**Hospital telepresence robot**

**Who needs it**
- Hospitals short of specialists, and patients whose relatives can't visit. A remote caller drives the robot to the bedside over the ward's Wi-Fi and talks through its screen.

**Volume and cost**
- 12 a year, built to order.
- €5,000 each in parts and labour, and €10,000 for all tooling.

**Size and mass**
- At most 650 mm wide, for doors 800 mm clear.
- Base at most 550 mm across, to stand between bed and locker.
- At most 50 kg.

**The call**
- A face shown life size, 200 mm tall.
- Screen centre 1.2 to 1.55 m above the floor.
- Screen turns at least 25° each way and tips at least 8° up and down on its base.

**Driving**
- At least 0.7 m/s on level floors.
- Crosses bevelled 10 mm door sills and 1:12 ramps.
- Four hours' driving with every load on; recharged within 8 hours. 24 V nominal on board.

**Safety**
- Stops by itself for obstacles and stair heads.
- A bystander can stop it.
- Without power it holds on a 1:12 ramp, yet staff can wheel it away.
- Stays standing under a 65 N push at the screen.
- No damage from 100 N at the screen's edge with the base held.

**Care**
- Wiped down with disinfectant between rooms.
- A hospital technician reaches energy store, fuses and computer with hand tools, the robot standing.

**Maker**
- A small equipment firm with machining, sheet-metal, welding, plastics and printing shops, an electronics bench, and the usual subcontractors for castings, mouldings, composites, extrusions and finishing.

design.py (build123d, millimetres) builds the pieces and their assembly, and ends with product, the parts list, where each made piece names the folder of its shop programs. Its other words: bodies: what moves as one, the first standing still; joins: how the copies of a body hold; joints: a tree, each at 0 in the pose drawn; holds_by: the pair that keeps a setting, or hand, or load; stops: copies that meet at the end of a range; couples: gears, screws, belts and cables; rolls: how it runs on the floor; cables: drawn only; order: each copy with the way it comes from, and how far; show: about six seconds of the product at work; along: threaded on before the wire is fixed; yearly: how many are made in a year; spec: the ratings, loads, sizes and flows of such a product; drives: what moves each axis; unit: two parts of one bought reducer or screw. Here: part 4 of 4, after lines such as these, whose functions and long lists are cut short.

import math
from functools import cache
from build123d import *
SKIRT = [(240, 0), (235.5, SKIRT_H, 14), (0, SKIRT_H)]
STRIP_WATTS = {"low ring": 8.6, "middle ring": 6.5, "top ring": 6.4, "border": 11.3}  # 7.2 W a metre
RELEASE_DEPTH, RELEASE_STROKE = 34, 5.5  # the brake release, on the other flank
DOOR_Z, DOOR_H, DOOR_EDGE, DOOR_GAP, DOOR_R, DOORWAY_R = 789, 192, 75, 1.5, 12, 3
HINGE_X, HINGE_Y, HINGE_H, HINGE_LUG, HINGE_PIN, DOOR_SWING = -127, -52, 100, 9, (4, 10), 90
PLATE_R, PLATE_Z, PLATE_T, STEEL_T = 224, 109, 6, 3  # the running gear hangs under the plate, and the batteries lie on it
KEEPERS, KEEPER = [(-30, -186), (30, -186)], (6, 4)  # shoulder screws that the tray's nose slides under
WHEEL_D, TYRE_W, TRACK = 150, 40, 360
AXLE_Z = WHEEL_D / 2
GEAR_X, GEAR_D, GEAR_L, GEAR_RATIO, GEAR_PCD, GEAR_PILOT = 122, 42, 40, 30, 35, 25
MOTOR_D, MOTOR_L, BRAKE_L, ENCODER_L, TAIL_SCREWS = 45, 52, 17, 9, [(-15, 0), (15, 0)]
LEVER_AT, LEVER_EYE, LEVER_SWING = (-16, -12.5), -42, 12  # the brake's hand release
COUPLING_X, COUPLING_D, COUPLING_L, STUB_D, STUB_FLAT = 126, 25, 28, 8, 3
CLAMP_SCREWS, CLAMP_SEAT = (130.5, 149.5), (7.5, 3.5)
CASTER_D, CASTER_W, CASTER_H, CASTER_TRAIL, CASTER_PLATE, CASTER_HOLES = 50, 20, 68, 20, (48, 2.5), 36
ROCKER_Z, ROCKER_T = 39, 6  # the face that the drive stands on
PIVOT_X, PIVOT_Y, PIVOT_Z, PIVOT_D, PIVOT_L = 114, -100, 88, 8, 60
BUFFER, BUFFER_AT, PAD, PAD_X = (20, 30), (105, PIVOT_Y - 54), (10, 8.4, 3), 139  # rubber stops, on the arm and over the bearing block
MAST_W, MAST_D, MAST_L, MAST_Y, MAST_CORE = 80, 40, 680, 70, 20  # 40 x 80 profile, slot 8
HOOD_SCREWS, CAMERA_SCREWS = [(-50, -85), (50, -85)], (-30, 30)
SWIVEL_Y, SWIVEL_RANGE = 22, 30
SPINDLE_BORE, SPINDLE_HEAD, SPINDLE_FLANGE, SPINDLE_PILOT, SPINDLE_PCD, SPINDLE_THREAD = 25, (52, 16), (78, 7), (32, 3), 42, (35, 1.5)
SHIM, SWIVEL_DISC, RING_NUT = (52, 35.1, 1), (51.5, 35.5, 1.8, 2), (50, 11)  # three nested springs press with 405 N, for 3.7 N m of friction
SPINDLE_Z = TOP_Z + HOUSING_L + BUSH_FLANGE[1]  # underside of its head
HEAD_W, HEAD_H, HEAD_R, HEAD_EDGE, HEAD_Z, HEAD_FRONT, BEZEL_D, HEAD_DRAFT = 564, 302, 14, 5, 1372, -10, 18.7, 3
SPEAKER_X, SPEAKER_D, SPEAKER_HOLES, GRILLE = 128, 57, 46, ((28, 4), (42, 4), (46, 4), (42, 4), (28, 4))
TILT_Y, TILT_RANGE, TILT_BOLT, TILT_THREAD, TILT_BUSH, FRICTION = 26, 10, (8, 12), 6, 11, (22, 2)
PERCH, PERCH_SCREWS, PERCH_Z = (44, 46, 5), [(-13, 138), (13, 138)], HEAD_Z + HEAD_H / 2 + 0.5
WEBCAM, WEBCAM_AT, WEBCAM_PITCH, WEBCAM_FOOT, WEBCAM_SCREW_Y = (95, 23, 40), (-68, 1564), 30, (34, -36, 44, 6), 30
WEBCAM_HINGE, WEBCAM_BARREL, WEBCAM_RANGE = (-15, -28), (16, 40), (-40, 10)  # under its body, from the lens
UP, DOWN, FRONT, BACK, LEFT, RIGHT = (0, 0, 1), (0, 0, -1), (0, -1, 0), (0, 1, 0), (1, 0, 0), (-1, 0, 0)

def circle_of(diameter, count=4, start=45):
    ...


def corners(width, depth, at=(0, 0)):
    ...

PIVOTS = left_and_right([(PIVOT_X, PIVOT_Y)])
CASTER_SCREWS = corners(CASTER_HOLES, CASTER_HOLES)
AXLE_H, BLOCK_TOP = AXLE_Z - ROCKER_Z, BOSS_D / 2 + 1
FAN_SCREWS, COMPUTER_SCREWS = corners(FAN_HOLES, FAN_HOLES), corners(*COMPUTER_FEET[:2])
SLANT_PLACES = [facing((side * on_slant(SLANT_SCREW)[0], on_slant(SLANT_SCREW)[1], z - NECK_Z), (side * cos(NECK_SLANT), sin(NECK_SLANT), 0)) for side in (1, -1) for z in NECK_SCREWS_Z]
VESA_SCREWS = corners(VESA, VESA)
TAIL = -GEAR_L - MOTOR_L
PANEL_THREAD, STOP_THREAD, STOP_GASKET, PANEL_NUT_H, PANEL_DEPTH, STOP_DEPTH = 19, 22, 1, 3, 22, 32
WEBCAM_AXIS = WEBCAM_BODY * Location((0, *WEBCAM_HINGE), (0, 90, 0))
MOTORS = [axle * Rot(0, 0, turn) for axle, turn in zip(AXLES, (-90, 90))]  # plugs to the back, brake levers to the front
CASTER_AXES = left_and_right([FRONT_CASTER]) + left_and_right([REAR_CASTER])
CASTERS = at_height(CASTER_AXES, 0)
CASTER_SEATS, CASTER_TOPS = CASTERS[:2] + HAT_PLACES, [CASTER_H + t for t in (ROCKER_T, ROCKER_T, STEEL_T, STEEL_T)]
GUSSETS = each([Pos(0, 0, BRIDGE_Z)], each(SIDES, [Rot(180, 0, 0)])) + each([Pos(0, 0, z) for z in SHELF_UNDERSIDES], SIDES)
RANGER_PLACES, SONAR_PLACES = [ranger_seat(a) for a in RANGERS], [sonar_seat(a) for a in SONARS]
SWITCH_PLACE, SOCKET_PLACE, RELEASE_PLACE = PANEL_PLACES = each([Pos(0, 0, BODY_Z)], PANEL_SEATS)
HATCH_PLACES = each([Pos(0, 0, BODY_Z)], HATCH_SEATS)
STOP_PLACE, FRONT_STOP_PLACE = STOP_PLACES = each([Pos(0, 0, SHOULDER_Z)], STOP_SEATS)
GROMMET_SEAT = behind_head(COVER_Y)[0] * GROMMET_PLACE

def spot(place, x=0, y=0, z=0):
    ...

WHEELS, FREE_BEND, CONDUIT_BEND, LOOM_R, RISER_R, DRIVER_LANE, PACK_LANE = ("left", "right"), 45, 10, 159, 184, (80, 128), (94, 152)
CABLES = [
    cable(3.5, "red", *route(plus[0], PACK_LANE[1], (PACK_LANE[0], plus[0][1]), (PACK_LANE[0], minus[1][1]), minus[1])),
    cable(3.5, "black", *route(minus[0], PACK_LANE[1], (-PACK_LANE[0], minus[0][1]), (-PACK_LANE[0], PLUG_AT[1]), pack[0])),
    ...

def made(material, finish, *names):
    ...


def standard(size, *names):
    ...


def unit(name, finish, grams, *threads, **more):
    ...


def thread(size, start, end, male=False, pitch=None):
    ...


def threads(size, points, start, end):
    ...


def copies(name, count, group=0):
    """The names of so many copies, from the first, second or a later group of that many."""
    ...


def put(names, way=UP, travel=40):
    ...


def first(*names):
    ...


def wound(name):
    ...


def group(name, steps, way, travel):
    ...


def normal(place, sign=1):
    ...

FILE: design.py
def turning_with_wheel(k):
    singles = ("Gearhead output", "Coupling", "Wheel shaft", "Wheel key", "Wheel", "Tyre", "End washer", "End lock washer", "End screw")
    return [f"{name}-{k + 1}" for name in singles] + [c for name in ("Clamp screw", "Bearing inner ring", "Shaft spacer") for c in copies(name, 2, k)]


def on_rocker(k):
    counts = {"Drive plate": 1, "Block dowel": 2, "Bearing block": 1, "Block bolt": 4, "Bearing outer ring": 2, "Hair guard": 1, "Guard screw": 3, "Motor bracket": 1, "Motor bracket screw": 4,
              "Gearhead": 1, "Motor stator": 1, "Gearhead screw": 4, "Brake magnet": 1, "Encoder": 1, "Tail screw": 2, "Pivot block": 1, "Pivot block bolt": 4, "Pivot bush": 2,
              "Caster arm": 1, "Arm bolt": 2, "Buffer": 1, "Caster plate": 1, "Caster screw": 4, "Caster nut": 4}
    return [c for name, count in counts.items() for c in copies(name, count, k)]

def swing_to(reach, start, end):
    """How far a rocker turns while a point, so far from its pivot, rises from one height to another."""
    return round(math.degrees(math.asin((end - PIVOT_Z) / math.hypot(reach, start - PIVOT_Z)) - math.atan2(start - PIVOT_Z, reach)), 2)


def drive_steps(k):
    n, (out, inward) = k + 1, (LEFT, RIGHT) if k == 0 else (RIGHT, LEFT)
    return [
        first(f"Bearing block-{n}"),
        put([f"Bearing outer ring-{2 * n - 1}", f"Bearing inner ring-{2 * n - 1}"], out), put(f"Shaft spacer-{2 * n - 1}", out),
        put([f"Bearing outer ring-{2 * n}", f"Bearing inner ring-{2 * n}"], out), put(f"Hair guard-{n}", out), put(copies("Guard screw", 3, k), out),
        put(f"Wheel shaft-{n}", inward, 90), put(f"Shaft spacer-{2 * n}", out), put(f"Wheel key-{n}"),
        *group(f"coupling {n}", [first(f"Coupling-{n}"), put(copies("Clamp screw", 2, k))], inward, 40),
        *group(f"gearmotor {n}", [
            first(f"Gearhead-{n}", f"Gearhead output-{n}", f"Motor stator-{n}", f"Motor rotor-{n}"),
            put([f"Brake magnet-{n}", f"Brake disc-{n}", f"Brake lever-{n}"], inward), put([f"Encoder-{n}", f"Encoder magnet-{n}"], inward), put(copies("Tail screw", 2, k), inward),
            put(f"Motor bracket-{n}", out, 70), put(copies("Gearhead screw", 4, k), out)], inward, 40)]


def caster_steps(k, carrier):
    ways = [Plane(CASTER_SEATS[k]).from_local_coords((2 * x, 2 * y)) - CASTERS[k].position for x, y in CASTER_SCREWS]
    screws = [{"put": [c], "path": [[0, 0, -20], [round(v) for v in way]]} for c, way in zip(copies("Caster screw", 4, k), ways)]  # in beside the fork
    return [first(carrier), put([f"Caster {part}-{k + 1}" for part in ("plate", "fork", "wheel")], DOWN, 60), *screws, put(copies("Caster nut", 4, k), UP, 20)]


def rocker_steps(k):
    """A drive comes off the same way, from below, with only the skirt removed."""
    n, side, (out, inward) = k + 1, WHEELS[k], (LEFT, RIGHT) if k == 0 else (RIGHT, LEFT)
    return [
        *group(f"{side} rocker", [
            first(f"Drive plate-{n}"), put(copies("Block dowel", 2, k)), *group(f"{side} drive", drive_steps(k), UP, 40),
            put(copies("Block bolt", 4, k), DOWN), put(copies("Motor bracket screw", 4, k), UP, 80),
            *group(f"{side} pivot", [
                first(f"Pivot block-{n}"), put(f"Pivot bush-{2 * n - 1}", LEFT), put(f"Pivot bush-{2 * n}", RIGHT),
                *group(f"{side} front caster", [*caster_steps(k, f"Caster arm-{n}"), put(f"Buffer-{n}")], DOWN, 80), put(copies("Arm bolt", 2, k), DOWN, 50)], UP, 110),
            put(copies("Pivot block bolt", 4, k), DOWN)], DOWN, 80),
        put(f"Pivot bolt-{n}", inward, 80), put(f"Pivot nut-{n}", out),
        *group(f"wheel {n}", [first(f"Wheel-{n}"), put(f"Tyre-{n}", out, 60)], out, 80), put(f"End washer-{n}", out), put(f"End lock washer-{n}", out), put(f"End screw-{n}", out)]


def gusset_steps(level):
    nuts, screws = copies("Slot nut", 4, level), copies("Gusset screw", 4, level)
    dowels = [put(c, way) for c, way in zip(copies("Gusset dowel", 2, level - 1), (LEFT, RIGHT)) if 1 <= level <= 3]
    gussets = [step for k, way in enumerate((LEFT, RIGHT), 2 * level)
               for step in group(f"gusset {k + 1}", [first(f"Gusset-{k + 1}"), put(copies("Gusset nut", 2, k), DOWN if level else UP, 15)], way, 40)]
    return [put(nuts, UP, MAST_L), *dowels, *gussets, put(screws[:2], LEFT), put(screws[2:], RIGHT)]


def trim_steps(level):
    return [put(c, way, 70) for c, way in zip(TRIMS[level], (LEFT, RIGHT))]


def pack_steps():
    poles = [put([f"Terminal fuse-{n}", f"Terminal boot-{n}"], way) for n, way in ((1, FRONT), (2, BACK))]
    return [first("Battery tray-1"), put(copies("Strap stud", 2) + copies("Plug stud", 2), DOWN), put("Battery plug-1"), put(copies("Plug nut", 2)),
            *group("front battery", [first("Battery-1"), put(copies("Battery mat", 2), BACK)], UP, 40), put("Battery-2", UP, 90), *poles,
            put("Battery strap-1", UP, 90), put(copies("Strap nut", 2), UP, 90)]


def lug_steps(k):
    return group(f"hatch lug {k + 1}", [first(HATCH_LUGS[k]), put(f"Hatch insert-{k + 1}", normal(HATCH_PLACES[k]), 15)], normal(HATCH_PLACES[k], -1), 30)


def sensor_steps(name, k, place):
    return [put(f"{name} holder-{k + 1}", normal(place, -1)), put(f"{name}-{k + 1}", normal(place, -1)), put(copies(f"{name} screw", 2, k), normal(place, -1))]


def tilt_steps(k):
    """Springs and washers ride in on the bolt, whose shoulder sets their load."""
    n, (out, inward) = k + 1, (LEFT, RIGHT) if k == 0 else (RIGHT, LEFT)
    stack = [first(f"Tilt bolt-{n}"), *(put(f"{name}-{n}", inward) for name in ("Tilt disc spring", "Tilt washer", "Friction washer"))]
    return [*group(f"tilt bolt {n}", stack, out, 40), put(f"Tilt nut-{n}", inward, 20), put(f"Tilt stop-{n}", out), put(f"Tilt stop nut-{n}", inward, 20)]


GEARMOTOR, CASTER = "brushed DC motor 24 V 50 W 3000 rpm with planetary gearhead 30:1", "swivel plate caster 50 mm, polyurethane wheel"
BRAKE, ENCODER = "spring-applied brake 24 V 6 W 0.25 N m with hand release", "Hall quadrature encoder 5 V, 11 pulses"
RELEASE, CAMERA_UNIT = "twist-lock pull control 19 mm for two Bowden cables, with switch 24 V 3 A", "USB webcam with microphones, on a stand with a friction hinge, 5 V 2 W"
WHITE, BLACK, STRIP = "#f1f0ea plastic", "black plastic", "#c9c8c0 plastic"
NECK_BODY = ["Swivel spindle-1", "Thrust washer-1", "Swivel disc spring-1", "Ring nut-1", "Neck foot-1", *copies("Neck foot screw", 4), "Yoke-1", *copies("Yoke screw", 4),
             "Neck front-1", *copies("Neck nut", 4), "Neck cap-1", "Neck back-1", *copies("Neck screw", 8),
             *(c for name in ("Friction washer", "Tilt washer", "Tilt disc spring", "Tilt bolt", "Tilt nut", "Tilt stop", "Tilt stop nut") for c in copies(name, 2))]
HEAD_BODY = ["Head bracket-1", *copies("Tilt bush", 2), "Head frame-1", *copies("Frame nut", 2), *copies("Standoff", 2, 6), "Monitor-1", *copies("Monitor screw", 4), "Amplifier-1", *copies("Amplifier screw", 2),
             "Bezel-1", *copies("Bezel rail", 2), *copies("Rail insert", 8), "Light border-1", "Rear cover-1", *copies("Cover screw", 8), *copies("Speaker", 2), *copies("Speaker screw", 8),
             "Cover grommet-1", "Webcam perch-1", *copies("Perch screw", 2), "Webcam stand-1", "Webcam screw-1"]
HATCH_LUGS = copies("Upper hatch lug", 2) + copies("Lower hatch lug", 2)
TRIMS = [copies("Shelf trim", 2), copies("Shelf trim", 2, 1), copies("Short shelf trim", 2)]
CASTER_NAMES = [f"{side} {end}" for end in ("front", "rear") for side in WHEELS]
ROCKER_RANGE = [-swing_to(PIVOT_Y - BUFFER_AT[1] + BUFFER[0] / 2, CASTER_H + ROCKER_T + BUFFER[1], PLATE_Z), -swing_to(PAD[1] / 2 - PIVOT_Y, PLATE_Z - PAD[2], AXLE_Z + BLOCK_TOP)]

product = {
    "name": "Hospital telepresence robot",
    "yearly": 12,
    "pieces": {
        **made("ABS", WHITE, "Flare", "Lower body", "Hatch", "Shoulder", "Bezel", "Rear cover"),
        **made("ABS", "#1d1b1a plastic", "Skirt"),
        **made("ABS", "#1b1518 plastic", "Drum", "Door"),
        **made("PA12", BLACK, "Ranger holder", "Sonar holder", "Camera hood", "Hinge bracket", "Hinge arm", "Catch block", "Door block"),
        **made("PA12", WHITE, "Battery door", "Upper hatch lug", "Lower hatch lug", "Bezel rail", "Webcam perch", "Neck cap"),
        **made("mild steel S235", "zinc steel", "Base plate", "Bridge side", "Caster bracket", "Drive plate", "Caster arm", "Pivot clevis", "Motor bracket", "Gusset", "Head bracket", "End washer", "Hair guard"),
        **made("aluminium 5052-H32", "aluminium", "Battery tray", "Battery strap", "Bridge deck", "Driver plate", "Power shelf", "Control shelf", "Computer shelf", "Computer carrier", "Top plate", "Yoke"),
        **made("aluminium 5052-H32", "#f1f0ea paint", "Neck front", "Neck back"),
        **made("aluminium 6061-T6", "aluminium", "Bearing block", "Pivot block", "Wheel", "Flare pillar", "Shoulder pillar", "Swivel housing", "Swivel spindle", "Neck foot", "Skirt hanger", "Head frame"),
        **made("aluminium 6063-T6", "aluminium", "Mast"),
        **made("steel C45", "blackened steel", "Wheel shaft"),
        **made("stainless steel 303", "stainless steel", "Shaft spacer"),
        **made("acetal (POM)", "white plastic", "Swivel bush", "Tilt bush", "Friction washer"),
        **made("foam", "black rubber", "Battery mat"),
        **made("FR4", "green plastic", "Motor driver", "Controller", "Light driver"),
        **standard("BEARING 6201", "Bearing outer ring", "Bearing inner ring"),
        **standard("ISO2338 4x12", "Block dowel", "Gusset dowel"), **standard("ISO2338 8x20", "Swivel stop pin"),
        **standard("ISO7380 M3x6", "Junction screw", "Board screw", "Neck screw"),
        **standard("ISO7380 M3x8", "Guard screw", "Switchgear screw", "Converter screw", "Fuse holder screw", "Hood screw", "Camera screw", "Computer screw", "Amplifier screw", "Speaker screw"),
        **standard("ISO7380 M3x16", "Cliff sensor screw"), **standard("ISO7380 M3x30", "Tail screw"),
        **standard("ISO7380 M4x8", "Carrier screw"),
        **standard("ISO7380 M4x10", "Monitor screw"),
        **standard("ISO7380 M4x12", "Lower body screw", "Drum screw", "Cover screw", "Perch screw"),
        **standard("ISO7380 M4x35", "Fan screw"),
        **standard("ISO7380 M5x8", "Clevis screw", "Caster bracket screw", "Shelf screw"),
        **standard("ISO7380 M5x12", "Skirt screw", "Deck screw", "Flare screw"),
        **standard("ISO7380 M5x16", "Caster screw", "Flare pillar screw", "Shoulder pillar screw"),
        **standard("ISO7380 M6x12", "Gusset screw", "Driver plate screw"),
        **standard("ISO7380 M6x16", "Block bolt", "Pivot block bolt", "Arm bolt", "Yoke screw"),
        **standard("ISO4762 M3x10", "Clamp screw"), **standard("ISO4762 M4x10", "Gearhead screw", "Tilt stop"), **standard("ISO4762 M4x12", "End screw"),
        **standard("ISO4762 M5x8", "Motor bracket screw"), **standard("ISO4762 M5x16", "Tray screw", "Housing screw"), **standard("ISO4762 M5x25", "Neck foot screw"),
        **standard("ISO4762 M6x8", "Bridge bolt"), **standard("ISO4762 M8x20", "Mast bolt"),
        **standard("ISO10642 M3x8", "Hatch screw"), **standard("ISO10642 M3x10", "Shoulder screw"), **standard("ISO10642 M5x12", "Top plate screw"), **standard("ISO10642 M5x16", "Hanger screw"),
        **standard("ISO10511 M3", "Plug nut"), **standard("ISO10511 M4", "Tilt stop nut", "Strap nut"), **standard("ISO7040 M5", "Caster nut"), **standard("ISO7040 M6", "Pivot nut", "Tilt nut"),
        **standard("CLINCH M5", "Bridge nut", "Gusset nut"), **standard("STUD M4x10", "Strap stud"), **standard("STUD M3x10", "Plug stud"), **standard("FOOT 10x3", "Stop pad"),
        **standard("TAPPING 2.9x9.5", "Ranger screw"), **standard("TAPPING 2.2x6.5", "Sonar screw"),
        **standard("CLINCH M4", "Shelf nut", "Fan nut", "Frame nut"), **standard("CLINCH M3", "Converter nut", "Fuse holder nut", "Hood nut", "Neck nut"), **standard("STANDOFF M3x10", "Standoff"),
        **standard("INSERT M3x4", "Hatch insert"), **standard("INSERT M3x6", "Hinge insert"), **standard("INSERT M4x8", "Rail insert"), **standard("MAGNET 6x3", "Magnet"),
        "Wheel key": unit("parallel key DIN 6885 A 4 x 4 x 12", "steel", 1.4, material="steel"),
        "Slot nut": unit("T-slot nut with sprung ball, slot 8, M6", "zinc steel", 11, thread(6, (0, 0, -2), (0, 0, -10)), material="steel"),
        "Pivot bolt": unit("shoulder screw ISO 7379 8 x 60 M6", "blackened steel", 31, thread(6, (0, 0, -PIVOT_L), (0, 0, -PIVOT_L - 11), True), material="steel"),
        "Tilt bolt": unit("shoulder screw ISO 7379 8 x 12 M6", "blackened steel", 12, thread(6, (0, 0, -TILT_BOLT[1]), (0, 0, -TILT_BOLT[1] - 11), True), material="steel"),
        "Tray keeper": unit("shoulder screw 6 x 4 M5", "blackened steel", 5, thread(5, (0, 0, -KEEPER[1]), (0, 0, -KEEPER[1] - 9.5), True), material="steel"),
        "Pivot bush": unit("flanged plain bush, steel and PTFE, 8 x 10 x 10", "bronze", 2.5, material="steel"),
        "Buffer": unit("rubber buffer 20 x 30 with M6 stud", "black rubber", 17, thread(6, (0, 0, 0), (0, 0, -10), True), material="rubber"),
        "Hinge pin": unit("shoulder screw 4 x 10 M3", "blackened steel", 2, thread(3, (0, 0, -10), (0, 0, -17), True), material="steel"),
        "End lock washer": unit("wedge-locking washer pair M4, DIN 25201", "zinc steel", 0.4, material="steel"),
        "Cliff sensor spacer": unit("nylon spacer 3.2 x 6 x 10", "white plastic", 0.2, material="PA6"),
        "Webcam screw": unit("button head screw 1/4-20 x 3/8", "blackened steel", 4, thread(6.35, (0, 0, 0), (0, 0, -9.5), True, 1.27), material="steel"),
        "Ring nut": unit("self-locking shaft nut GUK M35 x 1.5", "zinc steel", 75, thread(35, (0, 0, 0), (0, 0, RING_NUT[1]), pitch=SPINDLE_THREAD[1]), material="steel"),
        "Thrust washer": unit("thrust washer AS 3552, 35 x 52 x 1", "steel", 9, material="steel"),
        "Swivel disc spring": unit("three nested bearing preload disc springs 51.5 x 35.5 x 0.6, 2.7 high when free, 405 N", "blackened steel", 15, material="spring steel"),
        "Tilt washer": unit("large washer ISO 7093 M8", "zinc steel", 6, material="steel"),
        "Tilt disc spring": unit("four disc springs DIN 2093 B 16 in series, 4.2 high when free, 370 N", "blackened steel", 2.8, material="spring steel"),
        "Gearhead": unit(GEARMOTOR, "steel", 250, *threads(4, circle_of(GEAR_PCD), 0, -8), material="steel"),
        "Gearhead output": unit(GEARMOTOR, "steel", 130, material="steel"),
        "Motor stator": unit(GEARMOTOR, "zinc steel", 260, *threads(3, TAIL_SCREWS, TAIL, TAIL + 6), material="steel"),
        "Motor rotor": unit(GEARMOTOR, "copper", 140, material="steel"),
        "Brake magnet": unit(BRAKE, "blackened steel", 130, material="steel"),
        "Brake disc": unit(BRAKE, "steel", 14, material="steel"),
        "Brake lever": unit(BRAKE, "zinc steel", 6, material="steel"),
        "Release sleeve": unit(RELEASE, BLACK, 30, thread(PANEL_THREAD, (0, 0, 0), (0, 0, -14), True, 1)),
        "Release knob": unit(RELEASE, "yellow plastic", 15),
        "Encoder": unit(ENCODER, BLACK, 12),
        "Encoder magnet": unit(ENCODER, "dark grey plastic", 5),
        "Coupling": unit("flexible clamp coupling 25 x 28, D bores 8, 10 N m", "aluminium", 32, *(thread(3, (CLAMP_SEAT[0], -0.5, x - COUPLING_X), (CLAMP_SEAT[0], -9, x - COUPLING_X)) for x in CLAMP_SCREWS), material="aluminium"),
        "Tyre": unit("bond-on polyurethane tread 150 x 40, bore 130", "black rubber", 200, material="TPU"),
        "Caster plate": unit(CASTER, "zinc steel", 75, material="steel"),
        "Caster fork": unit(CASTER, "zinc steel", 65, material="steel"),
        "Caster wheel": unit(CASTER, "dark grey rubber", 45),
        "Battery": unit("LiFePO4 battery 12.8 V 30 Ah with protection board (BMS) and thermistor, for series use in any position", "dark grey plastic", 3300),
        "Terminal fuse": unit("battery terminal fuse 32 V 20 A in an insulating boot", "red plastic", 20),
        "Terminal boot": unit("insulating battery terminal boot", BLACK, 6),
        "Battery plug": unit("keyed two-pole battery connector, both halves, 48 V 45 A", "red plastic", 25),
        "Fuse holder": unit("split blade fuse holder 32 V, six ways: 10 A, three of 5 A, two of 2 A", BLACK, 80),
        "Bus bar": unit("bus bar, 10 studs, 48 V 60 A", BLACK, 70),
        "Contactor": unit("contactor 24 V coil, 40 A, with suppression diode", BLACK, 110),
        "Computer converter": unit("DC converter 24 V to 19 V 90 W", "aluminium", 120),
        "Screen converter": unit("DC converter 24 V to 12 V 72 W", "aluminium", 120),
        "Logic converter": unit("DC converter 24 V to 5 V 15 W", "aluminium", 60),
        "Sensor junction": unit("passive sensor junction, 10 keyed sockets", "yellow plastic", 90),
        "Ranger": unit("infrared ranger Sharp GP2Y0A21, 5 V", "dark grey plastic", 4),
        "Cliff sensor": unit("infrared ranger Sharp GP2Y0A41, 5 V", "dark grey plastic", 4),
        "Sonar": unit("ultrasonic ranger HC-SR04, 5 V", "dark grey paint", 9),
        "Depth camera": unit("USB depth camera 5 V 2.5 W", "#3a3835 plastic", 220, *threads(3, [(x, 0) for x in CAMERA_SCREWS], 0, 8)),
        "Computer": unit("mini PC 19 V 35 W with two Wi-Fi antennas", "dark grey paint", 650, *threads(3, COMPUTER_SCREWS, 0, 8)),
        "Fan": unit("fan 80 x 25, 12 V 1.5 W", BLACK, 80),
        "Fan filter": unit("dust filter 80 mm", "dark grey plastic", 12),
        "Main switch": unit("latching main switch 19 mm, 24 V 20 A", BLACK, 20, thread(PANEL_THREAD, (0, 0, 0), (0, 0, -14), True, 1)),
        "Charge socket": unit("keyed 3-pole female charge socket 19 mm, 29 V 5 A", "light grey plastic", 15, thread(PANEL_THREAD, (0, 0, 0), (0, 0, -14), True, 1)),
        "Panel nut": unit("round panel nut M19 x 1", "steel", 5, thread(PANEL_THREAD, (0, 0, 0), (0, 0, PANEL_NUT_H), pitch=1)),
        "Stop button": unit("latching emergency stop button 22 mm, two normally closed contacts, 24 V 3 A", "red plastic", 45, thread(STOP_THREAD, (0, 0, 0), (0, 0, -14), True, 1.5)),
        "Stop button gasket": unit("flat rubber panel gasket 22 x 29 x 1", "black rubber", 0.4, material="rubber"),
        "Stop button nut": unit("round panel nut M22 x 1.5", BLACK, 3, thread(STOP_THREAD, (0, 0, 0), (0, 0, 5), pitch=1.5)),
        "Low light ring": unit(f"self-adhesive RGB LED strip 12 V {STRIP_WATTS['low ring']} W", STRIP, 45, flexible=True),
        "Middle light ring": unit(f"self-adhesive RGB LED strip 12 V {STRIP_WATTS['middle ring']} W", STRIP, 34, flexible=True),
        "Top light ring": unit(f"self-adhesive RGB LED strip 12 V {STRIP_WATTS['top ring']} W", STRIP, 33, flexible=True),
        "Light border": unit(f"self-adhesive RGB LED strip 12 V {STRIP_WATTS['border']} W", STRIP, 60),
        "Monitor": unit("18.5 inch open-frame monitor 12 V 16 W, VESA 75", "#24211c plastic", 2300, *threads(4, VESA_SCREWS, 0, 7)),
        "Amplifier": unit("USB stereo amplifier 5 V 2 x 3 W", "blue plastic", 35),
        "Speaker": unit("loudspeaker 57 mm 4 ohm 5 W", BLACK, 90, *threads(3, corners(SPEAKER_HOLES, SPEAKER_HOLES), 0, -4)),
        "Webcam": unit(CAMERA_UNIT, BLACK, 100),
        "Webcam stand": unit(CAMERA_UNIT, BLACK, 60, thread(6.35, (0, WEBCAM_SCREW_Y, 0), (0, WEBCAM_SCREW_Y, WEBCAM_FOOT[3] - 0.6), pitch=1.27)),
        "Shelf trim": unit("self-adhesive rubber edge trim for 2 mm sheet, 120 long", "black rubber", 2, material="rubber"),
        "Short shelf trim": unit("self-adhesive rubber edge trim for 2 mm sheet, 90 long", "black rubber", 1.5, material="rubber"),
        "Deck trim": unit("self-adhesive rubber edge trim for 6 mm sheet", "black rubber", 6, material="rubber"),
        "Cover grommet": unit("split rubber grommet, hole 16, wall 3", "black rubber", 2, material="rubber"),
        "Power shelf grommet": unit("rubber grommet, hole 44, wall 2", "black rubber", 5, material="rubber"),
        "Control shelf grommet": unit("rubber grommet, hole 20, wall 2", "black rubber", 2, material="rubber"),
        **{name: unit("rubber grommet, hole 20, wall 6", "black rubber", 3, material="rubber") for name in ("Base plate grommet", "Top plate grommet")},
    },
    "bodies": {
        "base": ["Base plate-1"],
        **{f"{side} wheel": turning_with_wheel(k) for k, side in enumerate(WHEELS)},
        **{f"{side} rotor": [f"{name}-{k + 1}" for name in ("Motor rotor", "Brake disc", "Encoder magnet")] for k, side in enumerate(WHEELS)},
        **{f"{side} rocker": on_rocker(k) for k, side in enumerate(WHEELS)},
        **{f"{side} brake lever": [f"Brake lever-{k + 1}"] for k, side in enumerate(WHEELS)},
        **{f"{name} {body}": [f"Caster {part}-{k + 1}"] for k, name in enumerate(CASTER_NAMES) for body, part in (("fork", "fork"), ("caster", "wheel"))},
        "release": ["Release knob-1"],
        "door": ["Door-1", "Hinge arm-1", *copies("Hinge insert", 2), *copies("Hinge pin", 2), "Door block-1", "Magnet-2"],
        "neck": NECK_BODY,
        "head": HEAD_BODY,
        "webcam": ["Webcam-1"],
    },
    "joins": [
        *([c, f"Drive plate-{k + 1}", "press"] for k in (0, 1) for c in copies("Block dowel", 2, k)),
        *([c, f"Pivot block-{k + 1}", "press"] for k in (0, 1) for c in copies("Pivot bush", 2, k)),
        *([c, "Mast-1", "press"] for c in copies("Gusset dowel", 6)),
        *([f"Coupling-{n}", f"{name}-{n}", "clamp"] for n in (1, 2) for name in ("Wheel shaft", "Gearhead output")),
        *([c, f"Wheel shaft-{k + 1}", "press"] for k in (0, 1) for c in copies("Bearing inner ring", 2, k)),
        *([f"Tyre-{n}", f"Wheel-{n}", "glue"] for n in (1, 2)),
        *([f"{name}-{n}", f"Motor rotor-{n}", "press"] for n in (1, 2) for name in ("Brake disc", "Encoder magnet")),  # a set screw holds the brake's hub
        *([c, f"Bridge side-{k + 1}", "press"] for k in (0, 1) for c in copies("Bridge nut", 4, k)),
        *([c, f"Gusset-{k + 1}", "press"] for k in range(len(GUSSETS)) for c in copies("Gusset nut", 2, k)),
        *([c, "Battery tray-1", "press"] for c in copies("Strap stud", 2) + copies("Plug stud", 2)),
        *([c, lug, "press"] for c, lug in zip(copies("Hatch insert", 4), HATCH_LUGS)),
        *([c, "Hinge arm-1", "press"] for c in copies("Hinge insert", 2)),
        *([c, sheet, "press"] for c, sheet in zip(copies("Standoff", 14), ["Driver plate-1"] * 4 + ["Control shelf-1"] * 8 + ["Head frame-1"] * 2)),
        *([c, "Power shelf-1", "press"] for c in copies("Converter nut", 6) + copies("Fuse holder nut", 2)),
        *([c, "Control shelf-1", "press"] for c in copies("Hood nut", 2)),
        *([c, "Computer shelf-1", "press"] for c in copies("Shelf nut", 6)),
        *([c, "Computer carrier-1", "press"] for c in copies("Fan nut", 4)),
        *([c, "Neck front-1", "press"] for c in copies("Neck nut", 4)),
        *([c, "Head frame-1", "press"] for c in copies("Frame nut", 2)),
        *([c, f"Bezel rail-{k + 1}", "press"] for k in (0, 1) for c in copies("Rail insert", 4, k)),
        *([c, "Swivel housing-1", "press"] for c in copies("Swivel bush", 2)),
        *([c, "Head bracket-1", "press"] for c in copies("Tilt bush", 2)),
        ["Swivel stop pin-1", "Swivel housing-1", "press"],
        *([c, "Flare-1", "glue"] for c in [*copies("Ranger holder", 3), *copies("Sonar holder", 2), "Low light ring-1"]),
        ["Ranger holder-4", "Battery door-1", "glue"],
        *([c, "Drum-1", "glue"] for c in ("Hinge bracket-1", "Catch block-1", "Top light ring-1")),
        *([c, "Door-1", "glue"] for c in ("Hinge arm-1", "Door block-1")),
        *([c, "Bezel-1", "glue"] for c in [*copies("Bezel rail", 2), "Light border-1"]),
        *([c, "Battery-1", "glue"] for c in copies("Battery mat", 2)),
        *([c, "Base plate-1", "glue"] for c in copies("Stop pad", 2)),
        *([c, f"{shelf} shelf-1", "glue"] for k, shelf in enumerate(("Power", "Control", "Computer")) for c in TRIMS[k]),
        *([c, "Lower body-1", "glue"] for c in [*HATCH_LUGS, "Middle light ring-1"]),
        ["Deck trim-1", "Bridge deck-1", "glue"], ["Neck cap-1", "Neck front-1", "glue"],
        *([c, "Battery tray-1", "rests"] for c in copies("Battery", 2)),  # between the tray's walls and under the strap
        *([f"{name}-{n}", f"Battery-{n}", "press"] for n in (1, 2) for name in ("Terminal fuse", "Terminal boot")),
        ["Magnet-1", "Catch block-1", "glue"], ["Magnet-2", "Door block-1", "glue"],
    ],
    "joints": [
        *({"name": f"{side} rocker", "type": "hinge", "on": "base", "moves": f"{side} rocker", "at": [*at, PIVOT_Z], "axis": [1, 0, 0], "range": ROCKER_RANGE, "holds_by": "load"}  # a level floor holds it at 0
          for side, at in zip(WHEELS, PIVOTS)),
        *({"name": f"{side} {part}", "type": "hinge", "on": f"{side} rocker", "moves": f"{side} {part}", "at": [way * x, 0, AXLE_Z], "axis": [1, 0, 0]}
          for side, way in zip(WHEELS, (1, -1)) for part, x in (("wheel", TRACK / 2), ("rotor", GEAR_X - GEAR_L - MOTOR_L / 2))),
        *(joint for name, on, (x, y) in zip(CASTER_NAMES, ("left rocker", "right rocker", "base", "base"), CASTER_AXES) for joint in (
            {"name": f"{name} swivel", "type": "hinge", "on": on, "moves": f"{name} fork", "at": [x, y, CASTER_H - 8], "axis": [0, 0, 1]},
            {"name": f"{name} caster", "type": "hinge", "on": f"{name} fork", "moves": f"{name} caster", "at": [x, y + CASTER_TRAIL, CASTER_D / 2], "axis": [1, 0, 0]})),
        {"name": "brake release", "type": "slide", "on": "base", "moves": "release", "at": list(spot(RELEASE_PLACE)), "axis": list(normal(RELEASE_PLACE)), "range": [0, RELEASE_STROKE], "holds_by": ["Release knob-1", "Release sleeve-1"]},
        *({"name": f"{side} brake lever", "type": "hinge", "on": f"{side} rocker", "moves": f"{side} brake lever", "at": list(spot(motor, 0, LEVER_AT[0], GEAR_X + TAIL + LEVER_AT[1])), "axis": [0, 0, way], "range": [0, LEVER_SWING]}
          for side, motor, way in zip(WHEELS, MOTORS, (1, -1))),
        {"name": "door", "type": "hinge", "on": "base", "moves": "door", "at": [HINGE_X, HINGE_Y, DOOR_Z], "axis": [0, 0, -1], "range": [0, DOOR_SWING], "holds_by": "hand"},  # two magnets hold it shut with 4.5 N
        {"name": "head swivel", "type": "hinge", "on": "base", "moves": "neck", "at": [0, SWIVEL_Y, SPINDLE_Z], "axis": [0, 0, 1], "range": [-SWIVEL_RANGE, SWIVEL_RANGE], "holds_by": ["Thrust washer-1", "Swivel bush-2"]},
        {"name": "head tilt", "type": "hinge", "on": "neck", "moves": "head", "at": [0, TILT_Y, HEAD_Z], "axis": [1, 0, 0], "range": [-TILT_RANGE, TILT_RANGE], "holds_by": ["Yoke-1", "Tilt bush-1"]},
        {"name": "webcam tilt", "type": "hinge", "on": "head", "moves": "webcam", "at": list(spot(Pos(0, 0, PERCH_Z) * WEBCAM_AXIS)), "axis": [1, 0, 0], "range": list(WEBCAM_RANGE), "holds_by": ["Webcam-1", "Webcam stand-1"]},
    ],
    "stops": [
        *({"joint": f"{side} rocker", "at": at, "between": between} for n, side in enumerate(WHEELS, 1)
          for at, between in zip(ROCKER_RANGE, ([f"Buffer-{n}", "Base plate-1"], [f"Bearing block-{n}", f"Stop pad-{n}"]))),
        *({"joint": "brake release", "at": at, "between": ["Release knob-1", "Release sleeve-1"]} for at in (0, RELEASE_STROKE)),
        {"joint": "door", "at": 0, "between": ["Door block-1", "Catch block-1"]}, {"joint": "door", "at": DOOR_SWING, "between": ["Hinge arm-1", "Drum-1"]},
        *({"joint": "head swivel", "at": side * SWIVEL_RANGE, "between": ["Swivel spindle-1", "Swivel stop pin-1"]} for side in (-1, 1)),
        *({"joint": "head tilt", "at": side * TILT_RANGE, "between": ["Head bracket-1", "Tilt stop-1"]} for side in (-1, 1)),
    ],
    "couples": [
        *({"follows": f"{side} rotor", "drive": f"{side} wheel", "ratio": GEAR_RATIO, "between": [f"Motor rotor-{n}", f"Gearhead output-{n}"], "unit": True} for n, side in enumerate(WHEELS, 1)),
        *({"follows": f"{side} brake lever", "drive": "brake release", "ratio": LEVER_SWING / RELEASE_STROKE, "cable": True} for side in WHEELS),
    ],
    "drives": [{"joint": f"{side} wheel", "by": [f"Motor stator-{k + 1}", f"Motor rotor-{k + 1}"], "rated": 3, "peak": 6, "speed": 600, "brake": True} for k, side in enumerate(WHEELS)],
    "rolls": {"along": [0, -1, 0], "wheels": [["left wheel", "Tyre-1"], ["right wheel", "Tyre-2"], *([f"{name} caster", f"Caster wheel-{n}"] for n, name in enumerate(CASTER_NAMES, 1))]},
    "cables": CABLES,
    "order": [
        first("Base plate-1"), put(copies("Base plate grommet", 4)), put(copies("Tray keeper", 2)), put(copies("Flare pillar", 4)), put(copies("Flare pillar screw", 4), DOWN),
        put(copies("Stop pad", 2) + copies("Pivot clevis", 2), DOWN), put(copies("Clevis screw", 8), DOWN),
        *rocker_steps(0), *rocker_steps(1),
        *(step for k, side in enumerate(WHEELS) for step in group(f"{side} rear caster", caster_steps(k + 2, f"Caster bracket-{k + 1}"), DOWN, 40)), put(copies("Caster bracket screw", 8), DOWN, 110),
        put(copies("Skirt hanger", 6), DOWN), put(copies("Hanger screw", 6)),
        put(copies("Cliff sensor spacer", 8)), put(copies("Cliff sensor", 4)), put(copies("Cliff sensor screw", 8)),
        *(step for k in (0, 1) for step in group(f"bridge side {k + 1}", [first(f"Bridge side-{k + 1}"), put(copies("Bridge nut", 4, k), DOWN, 15)], UP, 220)),
        put(copies("Bridge bolt", 4), UP, 230), put("Sensor junction-1", RIGHT), put(copies("Junction screw", 2), RIGHT),
        *group("mast", [
            first("Bridge deck-1"), wound("Deck trim-1"), put("Mast-1"), put(copies("Mast bolt", 2), DOWN), *gusset_steps(0), put(copies("Deck screw", 4), DOWN),
            put(["Bus bar-1", "Contactor-1"]), put(copies("Switchgear screw", 4), UP, 60)], UP, 40),
        put(copies("Deck screw", 12)[4:], UP, 60),
        put(copies("Slot nut", 2, 10), UP, MAST_L), *group("driver plate", [first("Driver plate-1"), put(copies("Standoff", 4), FRONT)], BACK, 40), put(copies("Driver plate screw", 2), BACK),
        put("Motor driver-1", BACK), put(copies("Board screw", 4), BACK),
        *gusset_steps(1),
        *group("power shelf", [
            first("Power shelf-1"), *trim_steps(0), put(copies("Converter nut", 6) + copies("Fuse holder nut", 2), DOWN), put(copies("Power shelf grommet", 2)),
            put(["Computer converter-1", "Screen converter-1", "Logic converter-1", "Fuse holder-1"]), put(copies("Converter screw", 6) + copies("Fuse holder screw", 2))], UP, MAST_L),
        put(copies("Shelf screw", 4)), *gusset_steps(2),
        *group("control shelf", [
            first("Control shelf-1"), *trim_steps(1), put(copies("Standoff", 12)[4:] + copies("Hood nut", 2), DOWN), put("Control shelf grommet-1"),
            *group("depth camera", [first("Camera hood-1"), put("Depth camera-1", FRONT, 70), put(copies("Camera screw", 2), BACK)], UP, 40), put(copies("Hood screw", 2), UP, 70),
            put(["Controller-1", "Light driver-1"]), put(copies("Board screw", 12)[4:])], UP, MAST_L),
        put(copies("Shelf screw", 4, 1)), *gusset_steps(3),
        *group("computer shelf", [first("Computer shelf-1"), *trim_steps(2), put(copies("Shelf nut", 6), DOWN)], UP, MAST_L),
        put(copies("Shelf screw", 4, 2)), *gusset_steps(4),
        *group("top plate", [
            first("Top plate-1"), put("Top plate grommet-1"),
            *group("swivel", [
                first("Swivel housing-1"), put("Swivel bush-1"), put("Swivel bush-2", DOWN), put("Swivel stop pin-1"), put("Swivel spindle-1", UP, 130)], UP, 40),
            put(copies("Housing screw", 3), DOWN), put("Thrust washer-1", DOWN), put("Swivel disc spring-1", DOWN), put("Ring nut-1", DOWN),
            put(copies("Shoulder pillar", 4)), put(copies("Shoulder pillar screw", 4), DOWN)], UP, 40),

        put(copies("Mast bolt", 2, 1), UP, 120), put(copies("Top plate screw", 4), UP, 120),
        put("Skirt-1", DOWN, 130), put(copies("Skirt screw", 6), DOWN),
        *group("flare", [first("Flare-1"), *(step for name, places in (("Ranger", RANGER_PLACES[:-1]), ("Sonar", SONAR_PLACES)) for k, place in enumerate(places) for step in sensor_steps(name, k, place)),
                         wound("Low light ring-1")], UP, 960), put(copies("Flare screw", 4)),
        *group("lower body", [
            first("Lower body-1"), put(["Main switch-1"], normal(SWITCH_PLACE)), put("Panel nut-1", normal(SWITCH_PLACE, -1)),
            put("Charge socket-1", normal(SOCKET_PLACE)), put("Panel nut-2", normal(SOCKET_PLACE, -1)),
            *(step for k in range(4) for step in lug_steps(k)), wound("Middle light ring-1")], UP, 850),
        put(copies("Lower body screw", 4)), put(["Release sleeve-1", "Release knob-1"], normal(RELEASE_PLACE)),
        {"put": ["Panel nut-3"], "path": [[round(v, 2) for v in normal(RELEASE_PLACE, -40)], [0, 0, -60], [0, 200, 0]]},  # through the hatchway
        {"group": "computer", "steps": [
            first("Computer carrier-1"), put(copies("Fan nut", 4)), put("Computer-1"), put(copies("Computer screw", 4), DOWN), put("Fan-1", DOWN), put("Fan filter-1", DOWN), put(copies("Fan screw", 4), DOWN, 50)]},
        {"put": ["@computer"], "path": [[0, 0, 54], [0, -200, 0]]}, put(copies("Carrier screw", 2)),  # the way it also leaves by the door
        *group("drum", [
            first("Drum-1"), put("Hinge bracket-1", LEFT), *group("hinge arm", [first("Hinge arm-1"), put("Hinge insert-1"), put("Hinge insert-2", DOWN)], LEFT, 40),
            {"put": ["Hinge pin-1"], "path": [[0, 0, 25], [80, 0, 0], [0, 0, 120]]}, put("Hinge pin-2", DOWN, 30),
            *group("catch", [first("Catch block-1"), put("Magnet-1", FRONT)], RIGHT, 40),
            *group("door", [first("Door-1"), *group("strike", [first("Door block-1"), put("Magnet-2", BACK)], BACK, 40)], FRONT, 100), wound("Top light ring-1")], UP, 400),
        put(copies("Drum screw", 4)),
        *group("shoulder", [first("Shoulder-1"), *(step for n, place in enumerate(STOP_PLACES, 1) for step in (
            put(f"Stop button gasket-{n}", normal(place)), put(f"Stop button-{n}", normal(place)), put(f"Stop button nut-{n}", normal(place, -1))))], UP, 120), put(copies("Shoulder screw", 4)),
        put("Neck foot-1"), put(copies("Neck foot screw", 4)), put("Yoke-1", BACK, 70),
        put(copies("Yoke screw", 2), LEFT), put(copies("Yoke screw", 2, 1), RIGHT),
        *group("neck cover", [first("Neck front-1"), *(put(f"Neck nut-{k + 1}", normal(place, -1), 15) for k, place in enumerate(SLANT_PLACES)), put("Neck cap-1")], FRONT, 80),
        put("Neck back-1", BACK), *(put(f"Neck screw-{k + 1}", normal(place)) for k, place in enumerate(SLANT_PLACES)), put(copies("Neck screw", 4, 1), BACK),
        *group("screen", [
            first("Head frame-1"), put(copies("Frame nut", 2) + copies("Standoff", 2, 6), FRONT), put("Amplifier-1", BACK), put(copies("Amplifier screw", 2), BACK), put("Monitor-1", FRONT),
            *group("head bracket", [first("Head bracket-1"), put("Tilt bush-1", RIGHT, 20), put("Tilt bush-2", LEFT, 20)], BACK, 40), put(copies("Monitor screw", 4), BACK, 60)], FRONT, 70),
        *tilt_steps(0), *tilt_steps(1),
        *group("bezel", [first("Bezel-1"), put(copies("Bezel rail", 2), BACK), put(copies("Rail insert", 8), BACK), put("Light border-1", FRONT)], FRONT, 40),
        *group("rear cover", [first("Rear cover-1"), put(copies("Speaker", 2), FRONT, 80), put(copies("Speaker screw", 8), BACK), put("Cover grommet-1", normal(GROMMET_SEAT))], BACK, 90),
        put(copies("Cover screw", 8), BACK),
        *group("webcam", [first("Webcam perch-1"), put(["Webcam stand-1", "Webcam-1"]), put("Webcam screw-1", DOWN)], UP, 40), put(copies("Perch screw", 2), BACK, 80),
        *group("battery pack", pack_steps(), BACK, 450),
        *group("battery door", [first("Battery door-1"), *sensor_steps("Ranger", 3, RANGER_PLACES[-1])], BACK, 60), put(copies("Tray screw", 2), UP, 90),
        put("Hatch-1", BACK, 60), *(put(f"Hatch screw-{k + 1}", normal(place)) for k, place in enumerate(HATCH_PLACES)),
    ],
    "show": [
        {"light": True, "seconds": 0.3},
        {"move": {"roll": 900}, "seconds": 1.8},
        {"move": {"head swivel": 28, "head tilt": 9}, "seconds": 1.1},
        {"move": {"head swivel": -28, "head tilt": -6, "webcam tilt": -30}, "seconds": 1.3},
        {"move": {"head swivel": 0, "head tilt": 0, "webcam tilt": 0, "door": 80}, "seconds": 1},
        {"move": {"door": 0}, "seconds": 0.7},
    ],
    "spec": {
        "size": [HEAD_W, 2 * SKIRT[0][0], 1600],
        "grams": 40000,
        "volts": 24, "watts": 145, "run_hours": 4,  # driving, with every load on
        "loads": [{"joint": "head swivel", "newton_metres": 30}, {"joint": "head tilt", "newton_metres": 15}],  # 100 N at the head's edge
    },
}
